Contractors who repair bridges, car parks and tunnels need to strip bad concrete without cracking the sound part or cutting the reinforcement. Hand-held water lances are slow and dangerous. They want a small tracked hydrodemolition robot, steered from a distance, that guides a water jet over floors, walls and low soffits. Water comes from the customer's own pump. The robot must contain flying debris and live in spray, grit and slurry. It reaches sites through ordinary doorways; the cutting front may be taken off for this. Higher reach will be sold later as an extension, which the base machine must accept. The emergency stop follows EN ISO 13850.

The maker is a machine builder with cutting, bending, welding, machining and assembly, and suppliers for castings, forgings, mouldings, plastics, finishing, hydraulics and electrics.

| Item | Target or limit |
|---|---|
| Volume | 40 a year |
| Works cost | EUR 90,000 at most |
| Mass ready for work | 1,400 kg at most |
| Width, cutting front off | 900 mm at most |
| Stance over the tracks at work | 1,000 mm at least |
| Water jet | 3,000 bar, 1,400 N reaction |
| Straight pass | 1,100 mm at least, up to 12 m/min |
| Band cut by one pass | 50 mm at least |
| Jet angle along the pass | 40° each way, nozzle distance within 10 mm |
| Moves with tracks standing | 300 mm sideways, 150 mm forward, 250 mm in height |
| Travel | 8 m/min, 20° ramp |
| Supply | 400 V three-phase, 16 A; 5.5 kW |

---

The jet sets the loads. It pushes back with 1400 N, and it does so at the end of a pass, far from the machine's middle. Everything between nozzle and ground has to hold that without letting the nozzle wander.

**A straight pass, not an arm**

A jointed arm could reach all three surfaces, but a straight 1.1 m pass would need several joints moving together, each with its own play. I choose a straight beam across the machine with a carriage on it. The beam turns about a lengthwise axis and tilts about a crosswise one, so it serves soffit, wall and floor. The price is width: the front is wider than an ordinary doorway, so it comes off: four M12 bolts and a pin free the beam with its holder, and the hose arm unscrews.

The beam is a 70 × 5 mm square tube standing on its corner, 1500 mm long with its end caps. Four vee rollers grip its upper and lower corners. Ground rails would need machined seats over the whole length and wipers against slurry; the tube only needs sawing. The carriage is 276 mm wide, so it travels 1224 mm. An orbital motor drives a module 3 pinion along a rack. It gives 3.2 kN; the leaning jet and a head of about 59 kg ask for 990 + 580 N, about 1.6 kN. An orbital motor leaks at rest and would let the head creep when the beam stands upright. Its built-in spring brake of 100 N m holds the 57 N m that this load puts on the pinion, and adds 4 kg to the head.

**Keeping the nozzle at one distance**

The nozzle sits 290 mm from the lance's pivot. With a fixed pivot, a 45° lean would draw it back by 290 × (1 − cos 45°) = 85 mm. A second powered axis could correct this, but it needs its own valve, sensor and control. Instead, a cam edge cut into the carriage plate lifts the pivot by exactly that amount, and a return cam holds the roller from the other side.

The cam is steep at full lean. To carry the jet's 990 N along the slide, the roller must press with 990 / 0.211 = 4.7 kN. On a 12 mm edge with a 26 mm roller that is about 1 GPa of contact pressure, so the plate is 450 HB wear steel. The swing actuator needs 990 N × 0.205 m = 203 N m for the jet and about 50 N m for the moving weight; it gives 450 N m.

A crank rocks the lance across the pass. Its 16 mm throw acts 96 mm from the rocker's pivot and the nozzle lies 168 mm beyond it, so the sweep is 2 × 16 × 168 / 96 = 56 mm. Two more crank holes give 38 and 24 mm.

The lance is a 24 mm bar with an 8 mm bore. At 3000 bar the equivalent stress at the bore is 1.73 × 300 × 144 / 128 = 585 MPa. Ordinary soft 316 will not hold that; it must be cold-drawn, autofrettaged high-pressure tube.

**Holding the front**

In wall work the jet can act 797 mm off centre: 612 mm of carriage travel and 185 mm of side shift. That twists the mast with 1.1 kN m. A single column with guides 100 mm apart would see 11 kN on them. Two front posts 320 mm apart see 3.5 kN. A third post behind makes a stiff triangle. The posts are 50 × 5 mm tubes, also on their corners, so the front two are the hoist's running surfaces too.

I estimate 364 kg on the hoist. Lifting it against an overhead jet takes 3.6 + 1.4 = 5.0 kN. The worm gearbox allows 280 N m, which is 5.6 kN at the module 5 pinion's 50 mm radius, and it locks itself. Hoist travel is 275 mm. The mast cap is bolted, and ears behind it take a later mast section.

The slew drive is a bought, sealed worm unit of 2.8 kN m. The off-centre jet needs 1.1 kN m and the shifted beam and head about 0.6. Tilt needs 1400 N × 0.373 m = 0.5 kN m for the jet and about 0.76 for some 194 kg at 0.4 m. Its helical actuator gives 1.85 kN m.

**One slide, used three times**

A fixed undercarriage narrow enough for the door cannot stand 1 m wide, so the tracks spread. The mast must also move forward and the beam sideways. All three use the same 60 × 6 mm square bar in an acetal-lined 80 mm sleeve, moved by a 40/25 cylinder. A square bar also resists twist, so the beam needs only one.

With the mast fully forward, weight and jet put about 3.8 kN m on its two bars at the sleeve mouths: 1.9 kN m over 19,800 mm³ is 96 MPa. An off-centre jet leaning 45° inward, with the shifted weight, adds up to 10.4 kN × 0.192 m = 2.0 kN m to one of them; with side bending that is about 220 MPa in all, and S355 yields at 355. The cross bars are staggered left and right, because each reaches past the machine's middle.

Each hub drive gives 500 N m on a 146 mm belt radius, together 6.85 kN. A 1400 kg machine on 20° needs 4.7 kN plus about 1.3 kN of rolling drag. Spring brakes are to hold it there; each needs 343 N m at the sprocket, which the supplier must confirm.

**Power in the wet**

Separate electric drives would put a sealed motor, and often a brake, on every axis in the spray. One 5.5 kW motor with a 25 cm³ pump and twelve valve sections keeps the switchgear and controller in one IP66 box at the rear. At 110 bar and 35 l/min the pump would take 6.4 kW, so it has a power limiter; the axes slow down when many move at once. The motor draws 11 A. The stop button has two break contacts on a safety relay, which cuts the motor starter and the valve supply and opens two free contacts for the water pump.

Quick couplers at the module's front feed two sleeved hose bundles beside the mast. A third bundle loops from the hoist through a ring on a spring arm to the carriage, so it can follow rotation. A multi-coupler in the module's floor serves the undercarriage.

**Made forty times a year**

The cost aim rules out casting patterns and moulds for so few machines. The structure is laser-cut plate and sawn tube, welded in units: S355 where loads are high, S235 for covers, tank and track frames. Mast, hoist and beam are zinc plated, so their tubes need drain holes. Drives, gearboxes and actuators are bought. The module's cover is 5 mm ABS, formed over one raised tool and trimmed on a router; its walls lean 2.5° to leave the tool. An injection mould of that size would never pay back.

**Order of building**

The track units slide into the centre frame and are pinned, then the belts go on with the idlers drawn back. Sled and mast follow. The hoist is lowered over the posts, its pinion goes in afterwards from below, and the cap closes the mast. Next come bracket, tilt actuator and beam. The lance head must run onto the beam before the hood arms close its end. Hood and power module come last. For service, the rear cover swings down on two struts and the track tensioner's nut lies behind a hatch.

**Check against the brief**

- Volume: 40 a year, met by processes without costly tooling. Cost: not costed, so quotes must still show the EUR 90,000; plate, tube, bought drives and the formed cover serve it.
- Mass: met, 1254 kg.
- Width: met, 780 mm with the front off. Stance: met, 1160 mm.
- Jet: the drives carry 1400 N. With the jet overhead at the end of a pass, the lower vee rollers' bearings reach their static rating, which leaves nothing for shocks: not met until stronger bearings are fitted and tested. Also to be tested is 3000 bar, which depends on the lance's tube.
- Pass: met, 1224 mm with the lance upright, at 15 m/min. The hood's ends limit the lean there.
- Band: met, 56 mm.
- Debris: a steel hood with rubber flaps surrounds the nozzle; to be tested. Spray, grit and slurry: not shown beyond the IP66 box; the pump motor's protection and the wear of slides and rollers have to be settled.
- Jet angle: met in mid-pass, 45°; not met at the ends of an 1100 mm pass, where a 40° jet grazes the hood's steel end and hits the rubber flap, so the hood must be longer. Cam play gives about 3 mm at full lean and the rocking 2.4 mm, inside the 10 mm.
- Moves: met, 370 mm sideways, 170 mm forward, 275 mm in height.
- Travel: 9.9 m/min, met; the ramp is met on drive force, grip to be tested.
- Supply: met in running, with 5.5 kW and 11 A for the motor and about 1 A for the 24 V side. The motor starts directly on the line, so starting on a site's 16 A fuses is to be tested; if they blow, it needs a soft starter.
- Emergency stop to EN ISO 13850: not yet met. Cutting only the robot's own drives would leave the customer's water pump running and the jet on, so the safety relay's two free contacts lead to a socket beside the mains inlet. The pump must still be made to trip and release its pressure when they open; how has to be settled with each customer, and until then the jet stays on. The rest is to be tested; the controller has a radio receiver, but the hand transmitter with its own stop is still to be chosen. Later extension: ears and bolted cap are there, the sections are not yet designed, nor their loads on mast and sled worked out.

Weak spots still open: pointing straight up, the nozzle reaches only 1.42 m above the floor until a mast section is added, and the buyer must say if that will do; pointing straight down, it stays at least 115 mm above it, a long gap that weakens the jet on floors, so a lower hoist stop or a longer lance has to be worked out and tested. Tilt beyond 100° needs the mast forward and the head moved aside. 
One more can hurt someone. The hoist motor can overload its gearbox: 80 cm³ at the pump's limit of 160 bar give 204 N m, which 40:1 turns into as much as 8.2 kN m, and a broken gear drops the front. A much smaller motor with its own relief valve will hardly do alone: the lift takes 250 of the gearbox's 280 N m, and a worm gear loses more at the start than in running. A valve set high enough to start the lift could let the running gear pass 280 N m against a stop. A stronger gearbox, its room behind the hoist's front, the motor and the valve's setting have to be worked out together. The slew drive needs the same care: an equal motor through 60:1 gives up to 12.2 kN m on a unit of 2.8.

The model that follows doesn't have these new hoist and slew drives, the stronger bearings or the longer hood yet. They must be made, the water stop completed at the customer's pump, and all tested together with the carriage brake before the robot's release.

design.py (build123d, millimetres) builds the pieces and their assembly, and ends with product, the parts list, where each made piece names the folder of its shop programs. Its other words: bodies: what moves as one, the first standing still; joins: how the copies of a body hold; joints: a tree, each at 0 in the pose drawn; stops: copies that meet at the end of a range; loops: pins that close a linkage; couples: gears, screws, belts and cables; followers: pushed along until they touch; springs: their two ends; cables: drawn only; order: each copy with the way it comes from, and how far; show: about six seconds of the product at work; yearly: how many are made in a year; spec: the ratings, loads, sizes and flows of such a product; drives: what moves each axis; tools: tool points with their payload. Part 1 of 5:

FILE: design.py
import collections
import contextlib
import functools
import math

from build123d import *


# ================================================================ sizes
# x forward, y to the left, z up from the floor. A corner is (u, v) or (u, v, radius).

# ---- standard parts
PITCH = {3: 0.5, 4: 0.7, 5: 0.8, 6: 1, 8: 1.25, 10: 1.5, 12: 1.75, 16: 2, 20: 2.5}
CLEAR = {4: 4.5, 5: 5.5, 6: 6.6, 8: 9, 10: 11, 12: 13.5, 16: 17.5, 20: 22}  # ISO 273 medium
HEXAGON = {5: (8, 3.5, 4.7), 6: (10, 4, 5.2), 8: (13, 5.3, 6.8), 10: (16, 6.4, 8.4), 12: (18, 7.5, 10.8), 16: (24, 10, 14.8), 20: (30, 12.5, 18)}  # flats, head, nut
WELD_NUT = {8: (14, 6.5), 12: (19, 10)}  # DIN 929: flats, height
SOCKET = {3: (5.5, 2.5), 4: (7, 3), 5: (8.5, 4), 6: (10, 5), 8: (13, 6), 10: (16, 8), 12: (18, 10), 16: (24, 14)}  # head, key
BEARING_BORE, BEARING_OD, BEARING_W = 20, 42, 12  # 6004-2RS
BEARING_SEAT = BEARING_OD - 0.015  # M7 for a turning outer ring
WHEEL_HUB_W, WHEEL_HUB_D, WHEEL_BORE = 64, 60, 34  # every wheel: over its two bearings, and the bore between them
AXLE_D = BEARING_BORE - 0.03
SPACER_D, SPACER_WALL = 27, 3
CIRCLIP_GROOVE, CIRCLIP_T = 19, 1.2  # DIN 471
STEM_L = 12  # M20 x 1.5 stud of an oil fitting, and the plates that take it
KEY_W, KEY_TOP, SHAFT_D = 8, 15.5, 25  # DIN 6885 key on a 25 shaft
SAE_A_SPIGOT, SAE_A_BOLTS, SAE_A_FLANGE, ORBITAL_SHAFT_L, ORBITAL_L, BRAKE_L = 82.55, 106.4, 14, 64, 140, 45  # orbital motors: SAE A two-bolt flange
SHOULDER_D, SHOULDER_THREAD, SHOULDER_L, SHOULDER_THREAD_L = 12, 10, 12, 12  # pivot screws as ISO 7379, with a short thread

# ---- nested square tubes of all three slides
BAR, BAR_WALL, BAR_R = 60, 6, 8
SLEEVE, SLEEVE_WALL, SLEEVE_R = 80, 5, 10
LINER, LINER_WALL, LINER_R = 69.8, 4.7, 6
CROSS_SLEEVE_L, LONG_SLEEVE_L, LINER_SCREW_IN = 360, 500, 30

# ---- cylinders 40/25, built short to order, with fork ends for 20 pins: 8.4 kN pull at 110 bar
CYLINDER_BORE, CYLINDER_ROD, CYLINDER_TUBE, CYLINDER_DEAD = 40, 25, 50, 148
FORK_TOP, FORK_LOW, FORK_GAP, FORK_EYE, FORK_NECK = 20, -31, 13, 40, 28
PIN_D, PIN_L, PIN_THREAD, PIN_THREAD_L = 20, 32, 16, 18  # shoulder pins, which reach into both ears
LUG_T, LUG_W, LUG_REACH, LUG_HOLE = 12, 44, 30, 20.2

# ---- tracks: rubber belt 180 x 72 x 43
TRACK_Y, TRACK_CLOSED_Y, TRACK_OPEN_Y = 470, 300, 490
WHEELBASE, WHEEL_Z = 1090, 168
BELT_W, BELT_LINKS, BELT_PITCH, BELT_IN_R, BELT_OUT_R = 180, 43, 72, 138, 152
GUIDE_Y, GUIDE_W, GUIDE_H, BELT_WINDOW = 15, 18, 22, (38, 26)
FRAME_W, FRAME_T, FRAME_R = 124, 8, 12
FRAME_REAR, FRAME_FRONT, FRAME_LOW, FRAME_TOP, FRAME_NOSE = -355, 563, 85, 258, 36
ROLLER_XS, ROLLER_Z, WHEEL_RIM_W, IDLER_HOLE = (-262, 0, 262), 104, 25, 48
ROLLER_R = ROLLER_Z - (WHEEL_Z - BELT_IN_R)
HATCH_X, HATCH_Z, HATCH_W, HATCH_H, HATCH_SCREWS = 50, 205, 146, 66, 120
EYE_XS, EYE_ZS = (-319, 392), (100, 230)
SLIDER_X, SLIDER_L, SLIDER_W, SLIDER_SCREWS, SLIDER_SCREW_Z = -50, 140, 72, 100, 272
SPROCKET_TEETH, SPROCKET_T, SPROCKET_TIP_R, SPROCKET_PCD = 13, 20, 151, 200
HUB_D, HUB_PCD, HUB_FACE, HUB_PLATE_T = 160, 190, -40, 12  # the face lies inboard of the belt's middle
FORK_T, FORK_Z0, FORK_Z1, FORK_REAR, RAIL = 10, 137, 227, 375, 10  # idler fork
SPRING_Z, SPRING_SEAT_X, SPRING_OD, SPRING_WIRE, SPRING_COILS, SPRING_FREE = 213, 65, 62, 12, 16, 343  # 3.5 kN preload; the nut lies behind the hatch
TENSION_ROD_L, RECOIL, FORK_RAIL_L = 375, 35, 170
CROSS_BAR_L, CROSS_Z = 455, 180
CROSS_XS = {-1: (-230, 250), 1: (-130, 350)}  # right and left track
SPREAD_X = {-1: 32, 1: 100}

# ---- centre frame, fenders and mast sled
CHASSIS_Y, CHASSIS_T, CHASSIS_TOP = 160, 15, 360
CHASSIS_REAR, CHASSIS_DECK_FRONT, CHASSIS_FRONT, CHASSIS_STEP = -650, 240, 440, 250
CHASSIS_SIDE = [(CHASSIS_REAR, CHASSIS_TOP), (CHASSIS_REAR, 240), (-480, 110), (400, 110), (CHASSIS_FRONT, 150), (CHASSIS_FRONT, CHASSIS_STEP), (280, CHASSIS_STEP, 20), (CHASSIS_DECK_FRONT, CHASSIS_TOP)]
SLIDE_Y, SLIDE_Z, MAST_STROKE = 110, 300, 170
BULKHEAD_XS = (-131, 175)
BELLY_T, BELLY_SCREWS = 12, [(x, k * (CHASSIS_Y + CHASSIS_T / 2)) for x in (-440, -40, 360) for k in (-1, 1)]
MODULE_BOLTS = [(x, y) for x in (-470, -200) for y in (-198, 198)]  # put in from below, beside the frame
FENDER_Z, FENDER_T, FENDER_Y0, FENDER_Y1, FENDER_X0, FENDER_X1, FENDER_SKIRT = 405, 4, 190, 338, -8, 520, 55
STAY_XS, STAY_T, STAY_SCREW_YS = (160, 426), 12, (225, 305)
SLED_BAR_X0, SLED_BAR_X1, SLED_WEB_XS, SLED_T, DECK_T, SLED_Y, SLED_TOP = -250, 452, (262, 428), 12, 20, 160, 415

# ---- mast: three posts that stand on their corners
MAST_X, POST_Y, POST, POST_WALL, POST_R = 296, 160, 50, 5, 6
POST_CORNER = POST / math.sqrt(2)
FOOT_T, FOOT_R, FOOT_BACK = 15, 205, 34
FOOT_BOLTS = [(x, y) for x in (-126, 89) for y in (-100, 100)]
MAST_Z0, MAST_Z1 = SLED_TOP + FOOT_T, 1119
RUNG_T, RUNG_FRONT, RUNG_Z = 12, -26, 690
CAP_T, CAP_APRON_X, CAP_APRON_Y, CAP_APRON_Z = 8, 46, 115, 1035
CAP_BOLTS = [(-44, -105), (-44, 105), (-105, 0)]
EAR_Y, EAR_PIN = 73, (-184, -114)  # hinge ears for the next mast section
HOIST_MODULE, HOIST_TEETH, HOIST_RACK_Y, HOIST_RACK_W, HOIST_RACK_H, HOIST_RACK_L = 5, 20, 70, 30, 40, 660
HOIST_PITCH_X = MAST_X + RUNG_FRONT + HOIST_RACK_H - HOIST_MODULE

# ---- guide rollers
VEE_WAIST, VEE_R, CONE_W, CONE_IN, CONE_LIP = 20.5, 34, 30, 6, 3  # radius where the cones would meet; rear roller's bearing, its start from the post's middle, its shoulder
AXLE_SLOT, JACK_L = (23, 20.2), 20  # one axle of each pair is set against the tube by a jack screw
COLLAR_D, VEE_FILLET = 32, 5

# ---- hoist
HOIST_Y, HOIST_T, HOIST_REAR, HOIST_FRONT, HOIST_Z0, HOIST_Z1 = 203, 12, 205, 490, 735, 1020
HOIST_ROLLER_ZS, HOIST_DOWN, HOIST_STOP_Y = (770, 985), 260, 84
HOIST_UP = CAP_APRON_Z - HOIST_Z1
HOIST_PINION_X, HOIST_PINION_Z = HOIST_PITCH_X + HOIST_MODULE * HOIST_TEETH / 2, 940
WORM_OFFSET, WORM_FLANGE, HOIST_RATIO = 63, 75, 40
GEARBOX_BOLTS = [(y, z) for y in (-30, 30) for z in (-40, 40)]
HOIST_COUPLER_XS, HOIST_COUPLER_Y, HOIST_COUPLER_ZS = range(237, 388, 30), 258, (829, 929)
GUIDE_BAR_SCREWS, HOOK_Z = [(x, HOIST_COUPLER_ZS[1] + 6) for x in (274, 318)], 880

# ---- rotation, tilt and side shift
SLEW_Z, SLEW_D, SLEW_L, SLEW_RATIO = 890, 300, 111, 60
SLEW_WORM, SLEW_MOTOR_FACE = (155, 56), 124  # worm: under the axis, before the back face; motor flange to the right
SLEW_BOLTS = [(y, z) for y in (-115, 115) for z in (-66, 66)]
DISC_X, DISC_T, DISC_D, DISC_PCD = HOIST_FRONT + HOIST_T + SLEW_L, 20, 280, 230
TILT_X, TILT_Z, TILT_D, TILT_L, TILT_Y0, TILT_PCD, TILT_RANGE = 692, 862, 100, 258, -238, 56, [-15, 140]
TILT_LUG_T, TILT_FAR_Y, TILT_PIN_L, EAR_T = 12, 238, 13, 20
HOLDER_X, HOLDER_FOOT_T, PAD_T, PAD_X0, PAD_X1, PAD_YS = 760, 15, 17, 655, 795, (-185, -35)
PAD_SCREW_XS = (680, 772)
SHIFT, SHIFT_HALF, SHIFT_RAM_X, SHIFT_RAM_Y, SHIFT_BOLTS = 370, 437, 738, 225, 28

# ---- beam and hood
BEAM_X, BEAM_Z, BEAM, BEAM_WALL, BEAM_R, BEAM_L, BEAM_CAP_T = 860, 985, 70, 5, 8, 1500, 16
BEAM_CORNER = BEAM / math.sqrt(2)
BEAM_RIDGE = BEAM_CORNER - BEAM_R * (math.sqrt(2) - 1)
BEAM_MODULE, BEAM_TEETH, BEAM_RACK_W, BEAM_RACK_H, BEAM_RACK_L = 3, 24, 24, 18, 1440
ARM_T, GUSSET_T, CHEEK_PLATE_T, FLAP_T, STRIP_T, STRIP_W, BACKING_T = 10, 6, 5, 8, 4, 42, 10
ARM = [(-56, -30, 10), (-34, -64, 10), (-2, -57, 10), (52, -7, 10), (128, 337, 4), (105, 337, 4), (58, 299), (32, 295, 6)]  # from the beam's axis
GUSSET = [(13, 2, 10), (36, -14, 10), (202, 163, 1800), (388, 298, 6), (336, 341), (300, 377, 6), (140, 377, 6), (104, 341)]
ARM_BOLTS, GUSSET_SLOT = [(27, 5), (106, 306)], (210, 251, 84, 38)
HOOD_X, HOOD_Z, HOOD_HALF, HOOD_H, HOOD_T = 1080, 1290, 268, 142, 3
HOOD_PROFILE = [(HOOD_HALF, HOOD_H), (HOOD_HALF, 33), (235, 0), (165, 0), (123, 35)]  # from the hood's middle and floor
HOOD_L = BEAM_L + 2 * ARM_T
HOOD_PIVOT, HOOD_INDEX, HOOD_SKID_BOLTS, STRIP_Z = 15, 55, (208, 28), 121
END_STRIP_BOLTS = {8: (-231, -78, 78, 231), 10: (-155, 155)}
LONG_STRIP_BOLTS = {8: (-730, -600, -450, -300, -150, 150, 300, 450, 600, 730), 10: (-680, 0, 680)}
FLAP_TOP, FRONT_FLAP_L, FRONT_FLAP_ANGLE, REAR_FLAP_H = 248, 225, 66, 112

# ---- carriage: y from its middle, z from the beam's axis
CARRIAGE_Y, PLATE_X, PLATE_T, PLATE_HALF, PLATE_Z0, PLATE_Z1 = -90, 945, 12, 138, -100, 300
CARRIAGE_ROLLERS = [(y, k * (BEAM_CORNER + VEE_WAIST)) for y in (-102, 102) for k in (-1, 1)]
CARRIAGE_END = BEAM_L / 2 - PLATE_HALF
TRAVERSE_X = BEAM_X + BEAM_RIDGE + BEAM_RACK_H - BEAM_MODULE + BEAM_MODULE * BEAM_TEETH / 2
BLOCK_Z0, BLOCK_STEP, BLOCK_Z1, BLOCK_EAR_T, NOTCH_HALF = -50, -17, 22, 15, 73
BLOCK_SCREWS = [(y, z) for y in (-83, 83) for z in (-34, 6)]
SHELF_Z, SHELF_COUPLER_YS, SHELF_COUPLER_X = 24, (92, 122), 44
PIVOT_Z, NOZZLE_W, CAM_ARM, CAM_ROLLER_D = 130, 290, 80, 26  # lance pivot when upright; nozzle and cam roller from it
LANCE_LEAN, LANCE_RANGE = 30, 45
RETURN_CAM_T, RETURN_CAM_SCREWS = 8, [(y, 270) for y in (-28, 28)]
RAIL_Y, RAIL_Z0, RAIL_L, RAIL_H, RAIL_BLOCK_UP = 92, 92, 200, 30, 8  # profile rails, size 20
RAIL_HOLES, RAIL_BLOCK_HOLES = (-90, 30, 90), [(u, v) for u in (-16, 16) for v in (-18, 18)]  # of the 60 pitch; the hole under the block is left out
SLIDER_T, SWING_SQUARE, SWING_BOLTS = 12, 22, [(u, v) for u in (-36, 36) for v in (-36, 36)]

# ---- cradle: a forward of the carriage plate, v across the lance, w along it
CRADLE_A, CRADLE_T, CRADLE_HALF, CHEEK_T, CHEEK_SCREW_WS = 3, 20, 40, 10, (-15, 40, 95)
LANCE_A, LANCE_D, LANCE_BORE, LANCE_TAIL, LANCE_THREAD, LANCE_THREAD_L = 108, 24, 8, -60, 24, 26
SEAL_CONE_L, SEAL_SEAT, SEAL_TIP_R = 10, 3, 5  # the lance seals metal on metal with a 60 degree cone at each end
ROCKER_W, CHEEK_TOP, ROCKER_TOP, ROCKER_HALF, ROCKER_NECK, LINK_PIN_A, CRANK_W = 122, 138, 146, 39.5, 16, 136, 26
CRANK_A, CRANK_D, CRANK_T, CRANK_WEB_T, CRANK_SHAFT, LINK_T = 196, 54, 18, 15, 16, 10
CRANK_THROWS = (16, 11, 7)  # strokes of 56, 38 and 24 at the nozzle
CRANK_THROW, OSCILLATOR_L = CRANK_THROWS[0], 110
CRANK_KEY = (5, 10.3)  # DIN 6885 keyway on a 16 shaft
OSCILLATOR_BOLTS = [(u, v) for u in (-31, 31) for v in (-31, 31)]
NOZZLE_CAP_L, NOZZLE_CAP_FLATS, NOZZLE_D, NOZZLE_L, NOZZLE_BORE = 56, 32, 16, 14, 1.8  # 110 l/min and 1400 N at 3000 bar

# ---- spring arm that carries the hose loop
SPRING_ARM_AT, SPRING_ARM_LEAD, SPRING_ARM_R, SPRING_ARM_BEND, SPRING_ARM_D = (652, 905), 60, 310, 78, 36
SPRING_ARM_SWEEP, HOSE_RING_TURN = 19, 90
BUNDLE_D, HOSE_RING_D, HOSE_RING_L = 60, 86, 100

# ---- power module
MODULE_Z, SIDE_Y, LEAN = 382, 383, 2.5  # lower edge of the panels, half width there, lean of the walls
COVER_WALL, COVER_FRONT_X, COVER_REAR_X, EAVE_R, CORNER_R = 5, -10, -654, 10, 22
NICHE_Y, NICHE_DEPTH = 130, 36  # the niche that faces the mast
CROWN_X, CROWN_Z, CROWN_R = -590, 978, 1350  # top of the roof, and the radius on which it falls forward
ROOF = [(68, 7, 20), (85, 0, 20), (290, 10, 100), (420, 84, 0)]  # y, drop under the crown, corner radius
RECESS_DEPTH, RECESS_R, BEAD_HEIGHT, BEAD_R, RAMP = 12, 13, 4, 8, 38
LOUVRE_RECESS = [(-412, 1010), (-346, 734), (-82, 638), (-86, 1010)]
LOUVRE_WINDOW = [(x, z, 10) for x, z in [(-372, 888), (-338, 753), (-78, 660), (-78, 807), (-130, 826)]]
LOUVRE = [(-386, 898, 6), (-348, 728, 6), (-68, 628, 6), (-68, 812, 6), (-130, 835, 6)]
BROW = [(-377, 881, 3), (-130, 818, 100), (-82, 801, 3), (-82, 833, 6), (-130, 852, 100), (-250, 890, 300), (-366, 916, 12), (-382, 900, 6)]  # plate over the louvre
LOUVRE_T, BROW_T, GLUE_GAP, LOUVRE_SCREWS = 1.5, 2, 0.2, [(-330, 736), (-217, 695), (-104, 654)]
SLATS, SLAT_W, SLAT_HEEL, SLAT_ANGLE, SLAT_SLOPES = 6, 31, 12, 32, (19, 14)  # slope of their lower and upper ends
SLAT_FEET, SLAT_HEADS = [(-300, 751), (-84, 673)], [(-328, 860), (-84, 795)]  # of the first and the last
RIM_BEAD = [(-594, 402), (-66, 402), (-66, 478), (-574, 575, 36), (-574, 870), (-584, 870)]
COVER_SCREWS, COVER_HOLE = [(-58, 503), (-58, 541), (-508, 587), (-508, 625)], 7
SIDE_TRIM_Y = 322
SIDE_TRIM = [(40, 444), (-582, 562, 14), (-588, 906, 20), (-626, 932, 10), (-720, 932), (-720, 360), (40, 360)]
FRONT_TRIM = [(122, 704, 10), (152, 556, 10), (338, 556, 10), (338, 360)]
REAR_TRIM = [(334, 932, 10), (334, 360)]
CAP_HOLES = [(-452, 64), (-321, 64)]  # breather and filler: x, diameter
CAP_BOSS_D, CAP_BOSS_ZS = 76, (973, 958)
PANEL_T, PANEL_SCREWS = 3, [(-52, 404), (-262, 404), (-474, 404), (-496, 479)]
PANEL = [(-495, 384), (-42, 384), (-42, 564), (-80, 564), (-470, 650), (-535, 650), (-548, 552)]
TRAY_Z, TRAY_T, TRAY_R, TRAY_REAR, TRAY_FRONT = CHASSIS_TOP + CHASSIS_T, 6, 8, -655, -30
FLOOR_Z = TRAY_Z + TRAY_T
WALL_X, WALL_T = -68, 6  # front wall
WALL_GLANDS = [(k * 148, 465) for k in (-1, 1)]  # drain line and sensor lead
MODULE_COUPLERS = [(y, z) for y in (195, 245, 295) for z in (440, 490)]
SHIFT_COUPLERS = [(100, z) for z in (452, 500)]
WALL_COUPLERS = [*[(k * y, z) for k in (-1, 1) for y, z in MODULE_COUPLERS], *SHIFT_COUPLERS]
MULTI_X, MULTI_HALF, MULTI_Z, MULTI_SCREWS = (-106, -76), 56, 352, [(-81, y) for y in (-67, 67)]  # multi-coupler to the undercarriage
GUARD_Z, GUARD_Y0, GUARD_Y1, GUARD_L, GUARD_SCREWS = 533, 165, 330, 165, [(190, 545), (305, 545)]
REAR_T, REAR_TOP, REAR_CREASE, REAR_LOW = 2, (-640, 928), (-730, 602), (-687, 415)
WING_Y, WING_SPLAY, WING_LEAN = 342, 0.14, 0.04  # half width at the crease; its growth forward and downward
WING_EDGE = [(-628, 926), (-594, 902), (-590, 556), (-551, 548), (-517, 442), (-515, 386), (-662, 386)]
HINGE_X, HINGE_Z, HINGE_Y, HINGE_T, REAR_OPEN = -684, 392, 300, 10, 70
HINGE_BOLTS_DOWN, LID_HALF, LID_UP, LID_SCREWS = (107, 157), 314, (120, 334), [(y, s) for y in (-300, 300) for s in (150, 320)]
STRUT_Y, STRUT_LUG_REACH = 150, 18
STRUT_LOW = (CHASSIS_REAR - CHASSIS_T - STRUT_LUG_REACH, 267)
STOP_X, STOP_HALF, STOP_Z0, STOP_Z1 = -672, 55, 545, 660
PUMP_X, PUMP_Z, PUMP_PLATE_Y, PUMP_PLATE_T, PUMP_PLATE_HALF = -350, 545, 40, 15, 155
B5_FLANGE, B5_SPIGOT, B5_PCD, B5_T, B5_SHAFT, BELL_L = 300, 230, 265, 14, 38, 120  # IEC 132 B5
TANK_Z, TANK_REAR, TANK_FRONT, TANK_TOP, TANK_HALF, TANK_T, TANK_FLOOR_T, TANK_STAND_Y = 705, -570, -185, 915, 305, 3, 6, 322  # 45 l
TANK_PROFILE = [(TANK_REAR, TANK_Z + TANK_FLOOR_T), (TANK_REAR, TANK_TOP), (-285, TANK_TOP), (TANK_FRONT, 868), (TANK_FRONT, TANK_Z + TANK_FLOOR_T)]
TANK_BOLTS, NECK_H, NECK_THREAD = (-145, 145), 16, 42
VALVE_X, VALVE_BOLTS, VALVE_SECTIONS, VALVE_PITCH = -125, [(x, y) for x in (-20, 20) for y in (-288, 288)], 12, 42
FILTER_AT, FILTER_SCREWS = (-204, 128), [(0, y) for y in (-45, 45)]
COOLER_SCREWS = [(y, 686) for y in (-100, -50, 0, 50, 100)]
BOX_X, BOX_DEPTH, BOX_HALF, BOX_H = -512, 100, 280, 316  # electrical box: its back
BOX_FOOT_SCREWS, BOX_LID_SCREWS = [(-45, y) for y in (-292, 292)], [(y, z) for y in (-270, 270) for z in (10, 306)]
BOARD_W, BOARD_H, BOARD_T, BOARD_AT, BOARD_LIFT = 240, 130, 1.6, (-120, 228), 10
BANK_XS, PLUG_Y, SUPPLY_PLUG, LOGIC_PLUG = (20, 92, 164), 44, (224, 24), (114, 110)  # first pins of the board's sockets, from its upper left corner
BOARD_HOLES = [(u, v) for u in (-114, 0, 114) for v in (-59, 59)]
APPARATUS = {"Contactor": (-200, 80, 55, 100, 80), "Safety relay": (-130, 80, 45, 100, 80), "Power supply": (-30, 80, 110, 100, 70), "Controller": (150, 205, 190, 150, 45),
             "Terminal block": (150, 50, 120, 56, 55)}  # y, z, width, height, depth
DISPLAY_SCREWS, EARTH_AT = [(-45, y) for y in (-60, 60)], (245, 60)


# ================================================================ sketch and feature helpers

def sin(degrees):
    return math.sin(math.radians(degrees))


def cos(degrees):
    return math.cos(math.radians(degrees))


def tan(degrees):
    return math.tan(math.radians(degrees))


def outline(corners, radius=0):
    """A face through corners (x, y) or (x, y, radius); radius rounds those that name none."""
    turn = sum(a[0] * b[1] - a[1] * b[0] for a, b in zip(corners, [*corners[1:], corners[0]]))
    corners = corners if turn > 0 else corners[::-1]
    face = Face(Wire.make_polygon([c[:2] for c in corners]))
    for x, y, *own in corners:
        if r := own[0] if own else radius:
            face = face.fillet_2d(r, [face.vertices().sort_by_distance((x, y, 0))[0]])
    return face


def oblong(x0, x1, y0, y1, radius=0):
    return outline([(x0, y0), (x1, y0), (x1, y1), (x0, y1)], radius)


def both_sides(half):
    """Corners, and their mirror image about the first axis."""
    return [*half, *[(x, -y, *r) for x, y, *r in half[::-1] if y]]


def both_ends(half):
    """Corners, and their mirror image about the second axis."""
    return [*half, *[(-x, y, *r) for x, y, *r in half[::-1] if x]]


def ring(diameter, count, start=0):
    """Points on a pitch circle."""
    return [(diameter / 2 * cos(start + 360 * k / count), diameter / 2 * sin(start + 360 * k / count)) for k in range(count)]


def square(size, radius, at=(0, 0)):
    return oblong(at[0] - size / 2, at[0] + size / 2, at[1] - size / 2, at[1] + size / 2, radius)


def shifted(corners, du, dv):
    return [(u + du, v + dv, *r) for u, v, *r in corners]


def half_section(corners):
    """Corners (radius, z) as a face to revolve about z."""
    return Plane.XZ * outline(corners)


def folded(corners, t, r):
    """Section of a sheet whose outer face follows the corners, with the metal on their left."""
    ways = [(Vector(*b) - Vector(*a)).normalized() for a, b in zip(corners, corners[1:])]
    outer, inner = [], []
    for k, c in enumerate(corners):
        a, b = ways[max(k - 1, 0)], ways[min(k, len(ways) - 1)]
        mitre = Vector(-(a + b).Y, (a + b).X) * (t / (1 + a.dot(b)))
        radii = (0, 0) if k in (0, len(ways)) else (r + t, r) if a.cross(b).Z > 0 else (r, r + t)
        outer.append((*c, radii[0]))
        inner.append((c[0] + mitre.X, c[1] + mitre.Y, radii[1]))
    return outline(outer + inner[::-1])


def flange(sheet, a, b, angle, t, r, corners):
    """Bends a flange off the edge a to b of a sheet, whose metal lies left of that edge and from 0 to t above its plane.
    corners: the flange as (along the edge, outward). Gives the flange's plane, whose y points back to the bend."""
    start, way, up = sheet.from_local_coords(a), sheet.from_local_coords(b) - sheet.from_local_coords(a), sheet.z_dir
    axis = Axis(start + up * (t + r if angle > 0 else -r), -way if angle > 0 else way)
    revolve(Face(Wire.make_polygon([start, start + way, start + way + up * t, start + up * t])), axis, abs(angle))
    turned = Vertex(*start).rotate(axis, abs(angle)).center()
    leg = Plane(turned, way.normalized(), up.rotate(Axis((0, 0, 0), axis.direction), abs(angle)))
    extrude(leg * outline([(u, -v, *k) for u, v, *k in corners]), t, dir=leg.z_dir)
    return leg


def facing(point, way, x=None):
    """A place whose z points that way."""
    way = Vector(*way).normalized()
    return Location(Plane(Vector(*point), x or ((1, 0, 0) if abs(way.X) < 1e-6 else (0, 1, 0) if abs(way.Y) < 1e-6 else way.cross(Vector(0, 0, 1))), way))


def barrel(d, z0, z1, at=(0, 0), on=Plane.XY, mode=Mode.ADD):
    with Locations(on.location * Pos(*at, (z0 + z1) / 2)):
        Cylinder(d / 2, abs(z1 - z0), mode=mode)


def block(x0, x1, y0, y1, z0, z1, radius=0, mode=Mode.ADD):
    extrude(Pos(0, 0, z0) * oblong(x0, x1, y0, y1, radius), z1 - z0, mode=mode)


def holes(d, points, on=Plane.XY, reach=2000):
    with Locations(*[on.location * Pos(*p) for p in points]):
        Cylinder(d / 2, 2 * reach, mode=Mode.SUBTRACT)


def window(face, on=Plane.XY, reach=200):
    extrude(on * face, reach, both=True, mode=Mode.SUBTRACT)


def slot(length, width, at=(0, 0), angle=0):
    return Pos(*at) * Rot(0, 0, angle) * oblong(-length / 2, length / 2, -width / 2, width / 2, width / 2 - 0.01)


def tapped(rows):
    """Blind tapped holes (size, thread depth, mouth, way in): the core is drilled three pitches deeper."""
    for d, depth, at, way in rows:
        core = (d - PITCH[d]) / 2
        add(facing(at, way) * Solid.revolve(half_section([(0, 0), (d / 2, 0), (d / 2, depth), (core, depth), (core, depth + 3 * PITCH[d]), (0, depth + 3 * PITCH[d])]), 360, Axis.Z), mode=Mode.SUBTRACT)


def threaded(rows):
    """Tapped holes of a bought unit, as for tapped()."""
    for d, depth, at, way in rows:
        barrel(d, 0, depth, on=Plane(facing(at, way)), mode=Mode.SUBTRACT)


def hexagon(flats, z0, z1):
    """A hexagon with turned corners."""
    corner, drop = flats / math.sqrt(3), min(0.062 * flats, (z1 - z0) / 3)
    prism = Solid.extrude(Pos(0, 0, z0) * outline(ring(2 * corner, 6)), (0, 0, z1 - z0))
    add(prism & Solid.revolve(half_section([(0, z0), (flats / 2 - 0.02, z0), (corner + 0.02, z0 + drop), (corner + 0.02, z1 - drop), (flats / 2 - 0.02, z1), (0, z1)]), 360, Axis.Z))


def keyed_shaft(d, z0, z1, key_w, key_top, key_z0, play=0.0, mode=Mode.ADD):
    """A shaft with its key toward +x, or the bore for it."""
    barrel(d + play, z0, z1, mode=mode)
    block(0, key_top + 15 * play, -(key_w + play) / 2, (key_w + play) / 2, key_z0, z1, mode=mode)


def spur_gear(module, teeth, backlash):
    """Involute outline at 20 degrees, a tooth on +x."""
    pitch = module * teeth / 2
    base, root, tip = pitch * cos(20), pitch - 1.25 * module, pitch + module
    involute = lambda r: math.degrees(math.tan(math.acos(base / r)) - math.acos(base / r))
    half = lambda r: math.degrees((math.pi * module - 2 * backlash) / 4 / pitch) + involute(pitch) - involute(r)
    at = lambda r, angle: Vector(r * cos(angle), r * sin(angle))
    flank = [(r, half(r)) for r in (base + (tip - base) * k / 8 for k in range(9))]
    blend = 0.45 * module
    foot = half(base) + math.degrees(blend / root)
    edges = []
    for k in range(teeth):
        a = 360 * k / teeth
        for s in (-1, 1):
            edges.append(Edge.make_spline([at(r, a + s * h) for r, h in flank]))
            edges.append(Edge.make_line(at(base, a + s * half(base)), at(root + blend, a + s * half(base))))
            edges.append(Edge.make_three_point_arc(at(root + blend, a + s * half(base)), at(root + 0.3 * blend, a + s * (half(base) + 0.3 * (foot - half(base)))), at(root, a + s * foot)))
        edges.append(Edge.make_three_point_arc(at(tip, a - half(tip)), at(tip, a), at(tip, a + half(tip))))
        edges.append(Edge.make_three_point_arc(at(root, a + foot), at(root, a + 180 / teeth), at(root, a + 360 / teeth - foot)))
    face = Face(Wire(edges))
    return face if face.normal_at().Z > 0 else -face


def rack_outline(module, height, length):
    """Side of a rack: its back on u = 0, its length along v from 0, the first gap half a pitch in."""
    pitch, corners = math.pi * module, [(0, 0), (height, 0)]
    for k in range(int(length / pitch)):
        wide, narrow = pitch / 4 + module * tan(20), pitch / 4 - 1.25 * module * tan(20)
        corners += [(u, (k + 0.5) * pitch + v) for u, v in ((height, -wide), (height - 2.25 * module, -narrow), (height - 2.25 * module, narrow), (height, wide))]
    return outline([*corners, (height, length), (0, length)])


def bearing_bore(width):
    """Corners of a wheel's bore, from its +z end to its -z end: two bearing seats with lead-ins."""
    half = [(BEARING_SEAT / 2 + 0.5, width / 2), (BEARING_SEAT / 2, width / 2 - 0.5), (BEARING_SEAT / 2, width / 2 - BEARING_W), (WHEEL_BORE / 2, width / 2 - BEARING_W)]
    return [*half, *[(r, -z) for r, z in half[::-1]]]


def square_tube(size, wall, radius, length):
    extrude(square(size, radius) - square(size - 2 * wall, max(radius - wall, 0)), length)


# ================================================================ standard parts

def shank(d, length):
    revolve(half_section([(0, 0), (d / 2, 0), (d / 2, 0.6 - length), (d / 2 - 0.6, -length), (0, -length)]), Axis.Z)


def key_socket(flats, top, depth):
    extrude(Pos(0, 0, top) * outline(ring(2 * flats / math.sqrt(3), 6)), -depth, mode=Mode.SUBTRACT)


def make_bolt(d, length):
    with BuildPart() as part:
        hexagon(HEXAGON[d][0], 0, HEXAGON[d][1])
        shank(d, length)
    return part.part


def make_cap_screw(d, length):
    head, key = SOCKET[d]
    with BuildPart() as part:
        revolve(half_section([(0, 0), (head / 2, 0), (head / 2, 0.9 * d), (head / 2 - 0.09 * d, d), (0, d)]), Axis.Z)
        shank(d, length)
        key_socket(key, d, 0.55 * d)
    return part.part


def make_button_screw(d, length):
    head, high = {5: 9.5, 6: 10.5, 8: 14}[d] / 2, 0.55 * d
    with BuildPart() as part:
        revolve(half_section([(0, 0), (head, 0), (head, 0.15 * high), (0.9 * head, 0.4 * high), (0.68 * head, 0.75 * high), (0.4 * head, high), (0, high)]), Axis.Z)
        shank(d, length)
        key_socket(SOCKET[d][1] - 1, high, 0.6 * high)
    return part.part


def make_set_screw(d, length):
    with BuildPart() as part:
        shank(d, length)
        key_socket(d / 2, 0, 0.48 * d)
    return part.part


def make_shoulder_screw(d, shoulder, thread, thread_length):
    with BuildPart() as part:
        barrel(1.5 * d, 0, 0.75 * d)
        barrel(d - 0.03, -shoulder, 0)
        shank(thread, shoulder + thread_length)
        key_socket(d / 2, 0.75 * d, 0.45 * d)
    return part.part


def make_lock_nut(d):
    flats, _, high = HEXAGON[d]
    with BuildPart() as part:
        hexagon(flats, 0, high)
        revolve(half_section([(0, high), (0.47 * flats, high), (0.4 * flats, high + 0.3 * d), (0, high + 0.3 * d)]), Axis.Z)
        holes(d, [(0, 0)])
    return part.part


def make_weld_nut(d):
    with BuildPart() as part:
        hexagon(WELD_NUT[d][0], 0, WELD_NUT[d][1])
        holes(d, [(0, 0)])
    return part.part


def make_thin_nut():
    with BuildPart() as part:
        hexagon(HEXAGON[20][0], 0, 10)
        holes(20, [(0, 0)])
    return part.part


def make_clinch_nut():
    with BuildPart() as part:
        barrel(11, 0, 4)
        barrel(8.7, -0.9, 0)
        holes(6, [(0, 0)])
    return part.part


def make_ring(bore, outside, width):
    with BuildPart() as part:
        barrel(outside, 0, width)
        holes(bore, [(0, 0)])
    return part.part


def make_bearing_outer_ring():
    r, w = BEARING_OD / 2, BEARING_W
    with BuildPart() as part:
        revolve(half_section([(13.8, 0), (r - 0.3, 0), (r, 0.3), (r, w - 0.3), (r - 0.3, w), (13.8, w)]), Axis.Z)
    return part.part


def make_circlip():
    with BuildPart() as part:
        barrel(24.4, 0, CIRCLIP_T, at=(-0.5, 0))
        block(10, 13.4, -5, 5, 0, CIRCLIP_T, 1.5)
        holes(CIRCLIP_GROOVE, [(0, 0)])
        holes(2, [(11.7, -2.9), (11.7, 2.9)])
        window(oblong(0, 20, -0.8, 0.8))
    return part.part


def make_coupler():
    """A mated pair of flat-face couplers on a bulkhead stem, with the ferrules of both hoses."""
    with BuildPart() as part:
        hexagon(24, 0, 10)
        revolve(half_section([(0, -44), (9, -44), (9, -STEM_L), (10, -STEM_L), (10, 0), (11.5, 0), (11.5, 18), (13.5, 19), (13.5, 46), (12, 47), (12, 52),
                              (13, 53), (13, 78), (9.5, 82), (9.5, 118), (8.5, 119), (8.5, 150), (0, 150)]), Axis.Z)
    return part.part


def make_short_coupler():
    with BuildPart() as part:
        hexagon(24, 0, 10)
        revolve(half_section([(0, -16), (10, -16), (10, 0), (11.5, 0), (11.5, 30), (14, 31), (14, 62), (12, 63), (12, 84), (9.5, 86), (9.5, 122), (0, 122)]), Axis.Z)
    return part.part


def make_hose_union():
    with BuildPart() as part:
        hexagon(22, 0, 20)
        revolve(half_section([(0, -58), (8.5, -58), (8.5, -26), (9.5, -26), (9.5, -STEM_L), (10, -STEM_L), (10, 0), (8.5, 0), (8.5, 34), (0, 34)]), Axis.Z)
    return part.part


def make_sensor():
    with BuildPart() as part:
        hexagon(17, 0, 5)
        barrel(12, -12, 30)
    return part.part


def cylinder_fork(x, way):
    """A fork whose lower ear takes the pin's shoulder and its thread."""
    barrel(FORK_EYE, FORK_LOW, FORK_TOP, at=(x, 0))
    block(min(x, x + way * (FORK_NECK + 4)), max(x, x + way * (FORK_NECK + 4)), -FORK_EYE / 2 + 1, FORK_EYE / 2 - 1, -FORK_TOP, FORK_TOP)
    block(x - 24, x + 24, -24, 24, -FORK_GAP / 2, FORK_GAP / 2, mode=Mode.SUBTRACT)
    barrel(PIN_D + 0.05, FORK_TOP - PIN_L, FORK_TOP, at=(x, 0), mode=Mode.SUBTRACT)
    barrel(PIN_THREAD, FORK_LOW, 0, at=(x, 0), mode=Mode.SUBTRACT)


def fork_threads(x):
    return [(PIN_THREAD, FORK_TOP - PIN_L - FORK_LOW, (x, 0, FORK_TOP - PIN_L), (0, 0, -1))]


PISTON_X, PISTON_L = FORK_NECK + 12, 26


def cylinder_ports(stroke):
    return [(PISTON_X + 8, CYLINDER_TUBE / 2 + 10, 0), (PISTON_X + PISTON_L + stroke, CYLINDER_TUBE / 2 + 10, 0)]


def make_cylinder_barrel(stroke):
    front = CYLINDER_DEAD + stroke - FORK_NECK - 10
    with BuildPart() as part:
        barrel(CYLINDER_TUBE, FORK_NECK, front, on=Plane.YZ)
        chamfer(part.edges().filter_by(GeomType.CIRCLE), 2)
        for x, y, _ in cylinder_ports(stroke):
            barrel(21, -y, 0, at=(x, 0), on=Plane.XZ)
        barrel(CYLINDER_BORE, PISTON_X, PISTON_X + PISTON_L + stroke, on=Plane.YZ, mode=Mode.SUBTRACT)
        barrel(CYLINDER_ROD + 0.1, PISTON_X, front, on=Plane.YZ, mode=Mode.SUBTRACT)
        cylinder_fork(0, 1)
    return part.part


def make_cylinder_rod(stroke):
    with BuildPart() as part:
        barrel(CYLINDER_BORE - 0.1, PISTON_X, PISTON_X + PISTON_L, on=Plane.YZ)
        barrel(CYLINDER_ROD, PISTON_X, CYLINDER_DEAD + stroke - FORK_NECK, on=Plane.YZ)
        cylinder_fork(CYLINDER_DEAD + stroke, -1)
    return part.part


SAE_A_HOLES = [(-SAE_A_BOLTS / 2, 0), (SAE_A_BOLTS / 2, 0)]
ORBITAL_PORTS = [(x, 50, -52) for x in (-18, 18)]


def sae_a_flange(z0, z1, on=Plane.XY):
    extrude(on.offset(z0) * outline([(0, 60, 46), (-80, 0, 14), (0, -60, 46), (80, 0, 14)]), z1 - z0)


def make_orbital_motor_case(brake=0):
    with BuildPart() as part:
        sae_a_flange(-SAE_A_FLANGE, 0)
        revolve(half_section([(0, 6), (SAE_A_SPIGOT / 2 - 0.6, 6), (SAE_A_SPIGOT / 2 - 0.03, 5.4), (SAE_A_SPIGOT / 2 - 0.03, -SAE_A_FLANGE), (38, -20), (38, -76), (43, -80), (43, -102), (42, -103),
                              (42, -122), (43.5, -123), (43.5, 6 - ORBITAL_L), (42, 4 - ORBITAL_L), (20, 4 - ORBITAL_L), (19, 2 - ORBITAL_L), (0, 2 - ORBITAL_L)]), Axis.Z)
        block(-34, 34, 0, ORBITAL_PORTS[0][1], -74, -30, 6)
        for at in ring(66, 7, 90):
            barrel(13, -ORBITAL_L, 4 - ORBITAL_L, at=at)
        if brake:
            barrel(82, -ORBITAL_L - brake, 10 - ORBITAL_L)
        barrel(SHAFT_D + 0.1, -70, 6, mode=Mode.SUBTRACT)
        barrel(40.1, -50.1, -29.9, mode=Mode.SUBTRACT)
        holes(CLEAR[12], SAE_A_HOLES)
    return part.part


def make_orbital_motor_shaft():
    with BuildPart() as part:
        keyed_shaft(SHAFT_D - 0.02, -68, ORBITAL_SHAFT_L, KEY_W - 0.02, KEY_TOP, 22)
        barrel(40, -50, -30)
    return part.part


# ================================================================ pieces that several links share

def make_sleeve(length):
    with BuildPart() as part:
        square_tube(SLEEVE, SLEEVE_WALL, SLEEVE_R, length)
        for z in (LINER_SCREW_IN, length - LINER_SCREW_IN):
            barrel(CLEAR[8], 0, SLEEVE, at=(0, z), on=Plane.XZ, mode=Mode.SUBTRACT)
    return part.part


def make_cross_sleeve():
    return make_sleeve(CROSS_SLEEVE_L)


def make_long_sleeve():
    return make_sleeve(LONG_SLEEVE_L)


def make_holder_sleeve():
    return make_sleeve(LONG_SLEEVE_L)


def make_liner(length):
    with BuildPart() as part:
        square_tube(LINER, LINER_WALL, LINER_R, length)
        for z in (LINER_SCREW_IN, length - LINER_SCREW_IN):  # for the tips of the keeper screws
            barrel(8.1, 0, SLEEVE, at=(0, z), on=Plane.XZ, mode=Mode.SUBTRACT)
    return part.part


def make_cross_liner():
    return make_liner(CROSS_SLEEVE_L)


def make_long_liner():
    return make_liner(LONG_SLEEVE_L)


def make_bar(length):
    with BuildPart() as part:
        square_tube(BAR, BAR_WALL, BAR_R, length)
    return part.part


def make_cylinder_lug():
    with BuildPart() as part:
        extrude(outline(both_sides([(LUG_REACH, LUG_W / 2), (-LUG_W / 2, LUG_W / 2, 21)])), LUG_T)
        holes(LUG_HOLE, [(0, 0)])
    return part.part


def make_plated_cylinder_lug():
    return make_cylinder_lug()


def make_vee_roller():
    half = [(VEE_R - 1, WHEEL_HUB_W / 2), (VEE_R, WHEEL_HUB_W / 2 - 1), (VEE_R, VEE_R - VEE_WAIST), (VEE_WAIST, 0, VEE_FILLET)]
    with BuildPart() as part:
        revolve(half_section([*both_sides(half)[::-1], *bearing_bore(WHEEL_HUB_W)]), Axis.Z)
    return part.part


def make_cone_roller():
    """It carries 5.6 kN across its axis and as much along it, on one double-row bearing."""
    w, seat = CONE_W / 2, BEARING_SEAT / 2
    with BuildPart() as part:
        revolve(half_section([(VEE_WAIST + CONE_IN - CONE_LIP, -w - CONE_LIP), (VEE_R, VEE_R - VEE_WAIST - CONE_IN - w), (VEE_R, w - 1), (VEE_R - 1, w),
                              (seat + 0.5, w), (seat, w - 0.5), (seat, -w), (WHEEL_BORE / 2, -w), (WHEEL_BORE / 2, -w - CONE_LIP)]), Axis.Z)
    return part.part


def stub_axle(collar, seat):
    """z = 0 bears on the plate; the roller runs beyond the collar, the M20 nut draws on the other end."""
    r, g, tip = AXLE_D / 2, collar + seat, -PLATE_T - 27
    with BuildPart() as part:
        revolve(half_section([(0, tip), (8.4, tip), (10, tip + 1.6), (10, 0), (COLLAR_D / 2, 0), (COLLAR_D / 2, collar - 4), (13, collar - 1), (13, collar), (r, collar), (r, g),
                              (CIRCLIP_GROOVE / 2, g), (CIRCLIP_GROOVE / 2, g + 1.3), (r, g + 1.3), (r, g + 4), (r - 1, g + 5), (0, g + 5)]), Axis.Z)
    return part.part


VEE_COLLAR, CONE_COLLAR, CARRIAGE_COLLAR = HOIST_Y - POST_Y - WHEEL_HUB_W / 2, HOIST_Y - POST_Y - CONE_IN - CONE_W, PLATE_X - BEAM_X - WHEEL_HUB_W / 2


def make_hoist_axle():
    return stub_axle(VEE_COLLAR, WHEEL_HUB_W)


def make_cone_axle():
    return stub_axle(CONE_COLLAR, CONE_W)


def make_carriage_axle():
    return stub_axle(CARRIAGE_COLLAR, WHEEL_HUB_W)


PINION_W, PINION_HUB, PINION_HUB_D = 26, 16, 50


def pinion(module, teeth):
    """Teeth about z = 0, the hub with its set screw toward -z."""
    with BuildPart() as part:
        extrude(spur_gear(module, teeth, 0.1 * module), PINION_W / 2, both=True)
        barrel(PINION_HUB_D, -PINION_W / 2 - PINION_HUB, 0)
        keyed_shaft(SHAFT_D, -50, 50, KEY_W, KEY_TOP + 0.3, -50, mode=Mode.SUBTRACT)
        barrel(8, 0, 40, at=(0, -PINION_W / 2 - PINION_HUB / 2), on=Plane.XZ, mode=Mode.SUBTRACT)
    return part.part


def make_hoist_pinion():
    return pinion(HOIST_MODULE, HOIST_TEETH)


def make_traverse_pinion():
    return pinion(BEAM_MODULE, BEAM_TEETH)


# ================================================================ track units

FRAME_IN = FRAME_W / 2 - FRAME_T
HUB_CASE_THREADS = [(12, 12, (*p, HUB_FACE), (0, 0, 1)) for p in ring(HUB_PCD, 6, 30)]
HUB_DRUM_THREADS = [(10, 13, (*p, -SPROCKET_T / 2), (0, 0, -1)) for p in ring(SPROCKET_PCD, 8, 22.5)]
HUB_SENSOR = [(HUB_D / 2 * cos(30), k * HUB_D / 2 * sin(30)) for k in (1, -1)]  # above the ports, on the right and the left drive
HUB_PORTS = [(math.sqrt(HUB_D ** 2 / 4 - y ** 2), y, HUB_FACE - 26) for y in (-16, 16)]


def belt_link(s):
    """The place at a length s round the belt from the sprocket's rearmost point: x along it, z outward."""
    neutral = (BELT_LINKS * BELT_PITCH - 2 * WHEELBASE) / (2 * math.pi)
    quarter = math.pi * neutral / 2
    s = (s + quarter) % (BELT_LINKS * BELT_PITCH)
    lap, s = divmod(s, 2 * quarter + WHEELBASE)
    return Rot(0, 180 * lap, 0) * Pos(-WHEELBASE / 2 + max(s - 2 * quarter, 0), 0, 0) * Rot(0, math.degrees(min(s, 2 * quarter) / neutral) - 180, 0)


def make_rubber_track():
    w = BELT_W / 2
    with BuildPart() as tread:
        for z, shrink in ((BELT_OUT_R - 7, 0), (WHEEL_Z, 6)):
            with BuildSketch(Plane.XY.offset(z)):
                add(outline([(-23 + shrink, 16), (23 - shrink, 16), (17 - shrink, 50), (21 - shrink, w - shrink), (-13 + shrink, w - shrink), (-23 + shrink, 50)]))
        loft(ruled=True)
    with BuildPart() as guide:
        extrude(Plane.XZ.offset(-GUIDE_Y) * outline(both_ends([(17, BELT_IN_R + 3), (9, BELT_IN_R - GUIDE_H)])), -GUIDE_W)
    cores = [belt_link((k + 0.5) * BELT_PITCH) for k in range(BELT_LINKS)]
    with BuildPart() as part:
        with BuildSketch(Plane.XZ):
            SlotCenterToCenter(WHEELBASE, 2 * BELT_OUT_R)
            SlotCenterToCenter(WHEELBASE, 2 * BELT_IN_R, mode=Mode.SUBTRACT)
        extrude(amount=w, both=True)
        with Locations(*[belt_link(k * BELT_PITCH) * Pos(0, 0, BELT_OUT_R - 7) for k in range(BELT_LINKS)]):
            Box(*BELT_WINDOW, 24, mode=Mode.SUBTRACT)
        add([at * Rot(0, 0, turn) * guide.part for at in cores for turn in (0, 180)])
        add([belt_link((k + 0.5 + stagger) * BELT_PITCH) * Rot(0, 0, turn) * tread.part for k in range(BELT_LINKS) for turn, stagger in ((0, 0.2), (180, -0.2))])
    return part.part


def make_left_frame_half():  # a channel too deep for the brake, welded along its top
    w = FRAME_W / 2
    with BuildPart() as part:
        extrude(Plane.YZ.offset(FRAME_REAR) * folded([(w, FRAME_LOW), (w, FRAME_TOP), (0, FRAME_TOP)], FRAME_T, FRAME_R), FRAME_FRONT - FRAME_REAR)
        window(outline([(FRAME_FRONT - FRAME_NOSE, FRAME_LOW), (FRAME_FRONT, FRAME_LOW), (FRAME_FRONT, FRAME_LOW + FRAME_NOSE)]), Plane.XZ)
        window(oblong(428 - RECOIL, FRAME_FRONT + 20, -18, 18, 10), reach=300)  # the idler stands up through the top
        window(oblong(HATCH_X - 45, HATCH_X + 45, HATCH_Z - 22, HATCH_Z + 18, 10), Plane.XZ)
        holes(20.3, [(x, ROLLER_Z) for x in ROLLER_XS], Plane.XZ)
        holes(6, [(HATCH_X + k * HATCH_SCREWS / 2, HATCH_Z) for k in (-1, 1)], Plane.XZ)
    return part.part


def make_right_frame_half():
    with BuildPart() as part:
        add(make_left_frame_half())
        mirror(about=Plane.XZ, mode=Mode.REPLACE)
    return part.part


def frame_inside(low):
    return outline(both_ends([(FRAME_IN, FRAME_TOP - FRAME_T, FRAME_R + 1), (FRAME_IN, low)]))


def make_track_end_plate():
    with BuildPart() as part:
        extrude(frame_inside(FRAME_LOW + 5), 10)
    return part.part


def make_spring_seat():
    with BuildPart() as part:
        extrude(frame_inside(SPRING_Z - 32), 12)
        holes(CLEAR[20], [(0, SPRING_Z)])
    return part.part

def make_hub_plate():
    reach = WHEELBASE / 2 + FRAME_REAR
    with BuildPart() as part:
        extrude(outline([(-114, -114, 113), (60, -114, 200), (reach, -72), (reach, 76), (60, 114, 200), (-114, 114, 113)]), HUB_PLATE_T)
        holes(HUB_D + 0.4, [(0, 0)])
        holes(CLEAR[12], ring(HUB_PCD, 6, 30))
    return part.part


def make_fork_rail():
    with BuildPart() as part:
        block(-RAIL / 2, RAIL / 2, -RAIL / 2, RAIL / 2, 0, FORK_RAIL_L)
    return part.part


def make_fork_leg():
    with BuildPart() as part:
        extrude(outline([(FORK_REAR - WHEELBASE / 2, FORK_Z0 - WHEEL_Z), (28, FORK_Z0 - WHEEL_Z, 14), (28, 20, 14), (0, FORK_Z1 - WHEEL_Z, 10), (FORK_REAR - WHEELBASE / 2, FORK_Z1 - WHEEL_Z)]), FORK_T)
        holes(20.2, [(0, 0)])
    return part.part


FORK_IN = FRAME_IN - 0.5 - FORK_T


def make_fork_bridge():
    with BuildPart() as part:
        block(-FORK_IN, FORK_IN, FORK_Z0 + 8 - SPRING_Z, SPRING_OD / 2, 0, 20, 2)
        holes(20, [(0, 0)])
    return part.part


def make_recoil_spring():
    return make_ring(SPRING_OD - 2 * SPRING_WIRE, SPRING_OD, FORK_REAR - SPRING_SEAT_X)


def make_tension_rod():
    with BuildPart() as part:
        barrel(20, -TENSION_ROD_L, 0)
    return part.part


HUB_END = [(WHEEL_HUB_D / 2 - 1, WHEEL_HUB_W / 2), (WHEEL_HUB_D / 2, WHEEL_HUB_W / 2 - 1)]


def make_bottom_roller():
    r, w = WHEEL_HUB_D / 2, WHEEL_RIM_W / 2
    with BuildPart() as part:
        revolve(half_section([*both_sides([*HUB_END, (r, w + 4), (r + 4, w), (ROLLER_R - 2, w), (ROLLER_R, w - 2)])[::-1], *bearing_bore(WHEEL_HUB_W)]), Axis.Z)
    return part.part


def make_idler_hub():
    with BuildPart() as part:
        revolve(half_section([*both_sides(HUB_END)[::-1], *bearing_bore(WHEEL_HUB_W)]), Axis.Z)
    return part.part


def make_idler():
    with BuildPart() as part:
        barrel(2 * BELT_IN_R, 0, WHEEL_RIM_W)
        holes(WHEEL_HUB_D + 0.2, [(0, 0)])
        holes(IDLER_HOLE, ring(160, 6))
    return part.part


def make_roller_axle():
    r, w = AXLE_D / 2, FRAME_W / 2 - 0.5
    with BuildPart() as part:
        revolve(half_section(both_sides([(0, w + 26), (6.6, w + 26), (8, w + 24.6), (8, w), (r - 0.5, w), (r, w - 0.5)])), Axis.Z)
    return part.part


def make_idler_axle():
    r, w = AXLE_D / 2, FRAME_IN - 0.5
    with BuildPart() as part:
        revolve(half_section(both_sides([(0, w), (r - 1, w), (r, w - 1)])), Axis.Z)
    return part.part


def make_roller_spacer():
    return make_ring(SPACER_D - 2 * SPACER_WALL, SPACER_D, FRAME_IN - WHEEL_HUB_W / 2)


def make_distance_sleeve():  # the axle's nuts clamp through it and not through the balls
    return make_ring(SPACER_D - 2 * SPACER_WALL, SPACER_D, WHEEL_HUB_W - 2 * BEARING_W)


def make_idler_spacer():
    return make_ring(SPACER_D - 2 * SPACER_WALL, SPACER_D, FORK_IN - WHEEL_HUB_W / 2)


def make_sprocket():
    with BuildPart() as part:
        barrel(2 * BELT_IN_R, 0, SPROCKET_T)
        tooth = outline(both_sides([(BELT_IN_R - 4, 13.5), (SPROCKET_TIP_R, 6, 4)]))
        extrude([Rot(0, 0, 180 + 360 * k / SPROCKET_TEETH) * tooth for k in range(SPROCKET_TEETH)], SPROCKET_T)
        holes(HUB_D + 0.3, [(0, 0)])
        holes(CLEAR[10], ring(SPROCKET_PCD, 8, 22.5))
    return part.part


def make_hub_drive_case():
    with BuildPart() as part:
        revolve(half_section([(0, 50), (50, 50), (50, -24), (75, -24), (75, HUB_FACE + 12), (108, HUB_FACE + 12), (108, HUB_FACE), (HUB_D / 2, HUB_FACE), (HUB_D / 2, -80, 6), (40, -88, 30), (0, -88)]), Axis.Z)
        revolve(half_section([(50, 20), (60, 20), (60, 40), (50, 40)]), Axis.Z)
        threaded(HUB_CASE_THREADS)
    return part.part


def make_hub_drive_drum():
    face = -SPROCKET_T / 2
    with BuildPart() as part:
        revolve(half_section([(50.05, -23.9), (78, -23.9), (78, face - 13), (112, face - 13), (112, face), (HUB_D / 2, face), (HUB_D / 2, 76, 3), (66, 76), (65, 72), (0, 72),
                              (0, 50.1), (50.05, 50.1), (50.05, 40.1), (60.1, 40.1), (60.1, 19.9), (50.05, 19.9)]), Axis.Z)
        for at in ring(96, 3, 20):  # oil plugs
            barrel(18, 72, 75, at=at)
            barrel(8, 70, 75, at=at, mode=Mode.SUBTRACT)
        threaded(HUB_DRUM_THREADS)
    return part.part


def make_hatch():
    with BuildPart() as part:
        block(-HATCH_W / 2, HATCH_W / 2, -HATCH_H / 2, HATCH_H / 2, 0, 3, 6)
        holes(CLEAR[6], [(k * HATCH_SCREWS / 2, 0) for k in (-1, 1)])
    return part.part


def make_lashing_eye():
    with BuildPart() as part:
        extrude(outline(both_ends([(20, 27, 10), (30, 0)])), 8)
        window(slot(24, 10, (0, 13)))
    return part.part


def make_slider_tab():
    with BuildPart() as part:
        extrude(outline(both_ends([(SLIDER_L / 2, 38, 8), (SLIDER_L / 2, 0)])), 6)
        holes(CLEAR[8], [(k * SLIDER_SCREWS / 2, SLIDER_SCREW_Z - FRAME_TOP) for k in (-1, 1)])
    return part.part


def make_top_slider():
    high = WHEEL_Z + BELT_IN_R - FRAME_TOP
    with BuildPart() as part:
        block(-SLIDER_L / 2, SLIDER_L / 2, -SLIDER_W / 2, SLIDER_W / 2, 0, high - GUIDE_H - 2)
        block(-SLIDER_L / 2, SLIDER_L / 2, -WHEEL_RIM_W / 2, WHEEL_RIM_W / 2, 0, high)
        tapped([(8, 16, (i * SLIDER_SCREWS / 2, k * SLIDER_W / 2, SLIDER_SCREW_Z - FRAME_TOP), (0, -k, 0)) for i in (-1, 1) for k in (-1, 1)])
    return part.part


def make_cross_bar():
    return make_bar(CROSS_BAR_L)


# ================================================================ centre frame, fenders and sled

HOSE_HOLE = (-400, 200)


def chassis_side(hand):
    with BuildPart() as part:
        extrude(outline(CHASSIS_SIDE), CHASSIS_T)
        for x in (*CROSS_XS[-1], *CROSS_XS[1]):
            window(square(SLEEVE + 0.3, SLEEVE_R, (x, CROSS_Z)))
        holes(84, [(SPREAD_X[hand], CROSS_Z)])
        holes(50, [HOSE_HOLE])  # hoses to the hub drive
        tapped([(8, 16, (x, CHASSIS_SIDE[2][1], CHASSIS_T / 2), (0, 1, 0)) for x, _ in BELLY_SCREWS[::2]])
    return part.part


def make_right_chassis_side():
    return chassis_side(-1)


def make_left_chassis_side():
    return chassis_side(1)


def chassis_bulkhead(opening, ys):
    with BuildPart() as part:
        block(-CHASSIS_Y, CHASSIS_Y, CROSS_Z + SLEEVE / 2 + 12, CHASSIS_TOP, 0, CHASSIS_T)
        for k in (-1, 1):
            window(square(SLEEVE + 0.3, SLEEVE_R, (k * SLIDE_Y, SLIDE_Z)))
        holes(opening, [(y, SLIDE_Z) for y in ys])
    return part.part


def make_rear_bulkhead():
    return chassis_bulkhead(36, (-37, 37))


def make_front_bulkhead():
    return chassis_bulkhead(84, (0,))


MAST_RAM_X = SLED_WEB_XS[0] - LUG_REACH - CYLINDER_DEAD - MAST_STROKE


def make_chassis_top():
    w = CHASSIS_Y + CHASSIS_T
    with BuildPart() as part:
        block(CHASSIS_REAR, CHASSIS_DECK_FRONT, -w, w, 0, CHASSIS_T, 3)
        window(oblong(MAST_RAM_X - 26, 160, -62, 62, 20))
        window(oblong(200, 300, -30, 30, 15))
        for x, y in MODULE_BOLTS:
            extrude(slot(90, 44, (x, math.copysign(w, y)), 90), CHASSIS_T)
        holes(CLEAR[12], MODULE_BOLTS)
        holes(26, [(CHASSIS_DECK_FRONT - x, k * SLIDE_Y) for x in (LINER_SCREW_IN, LONG_SLEEVE_L - LINER_SCREW_IN) for k in (-1, 1)])  # a socket reaches the keeper screws
    return part.part
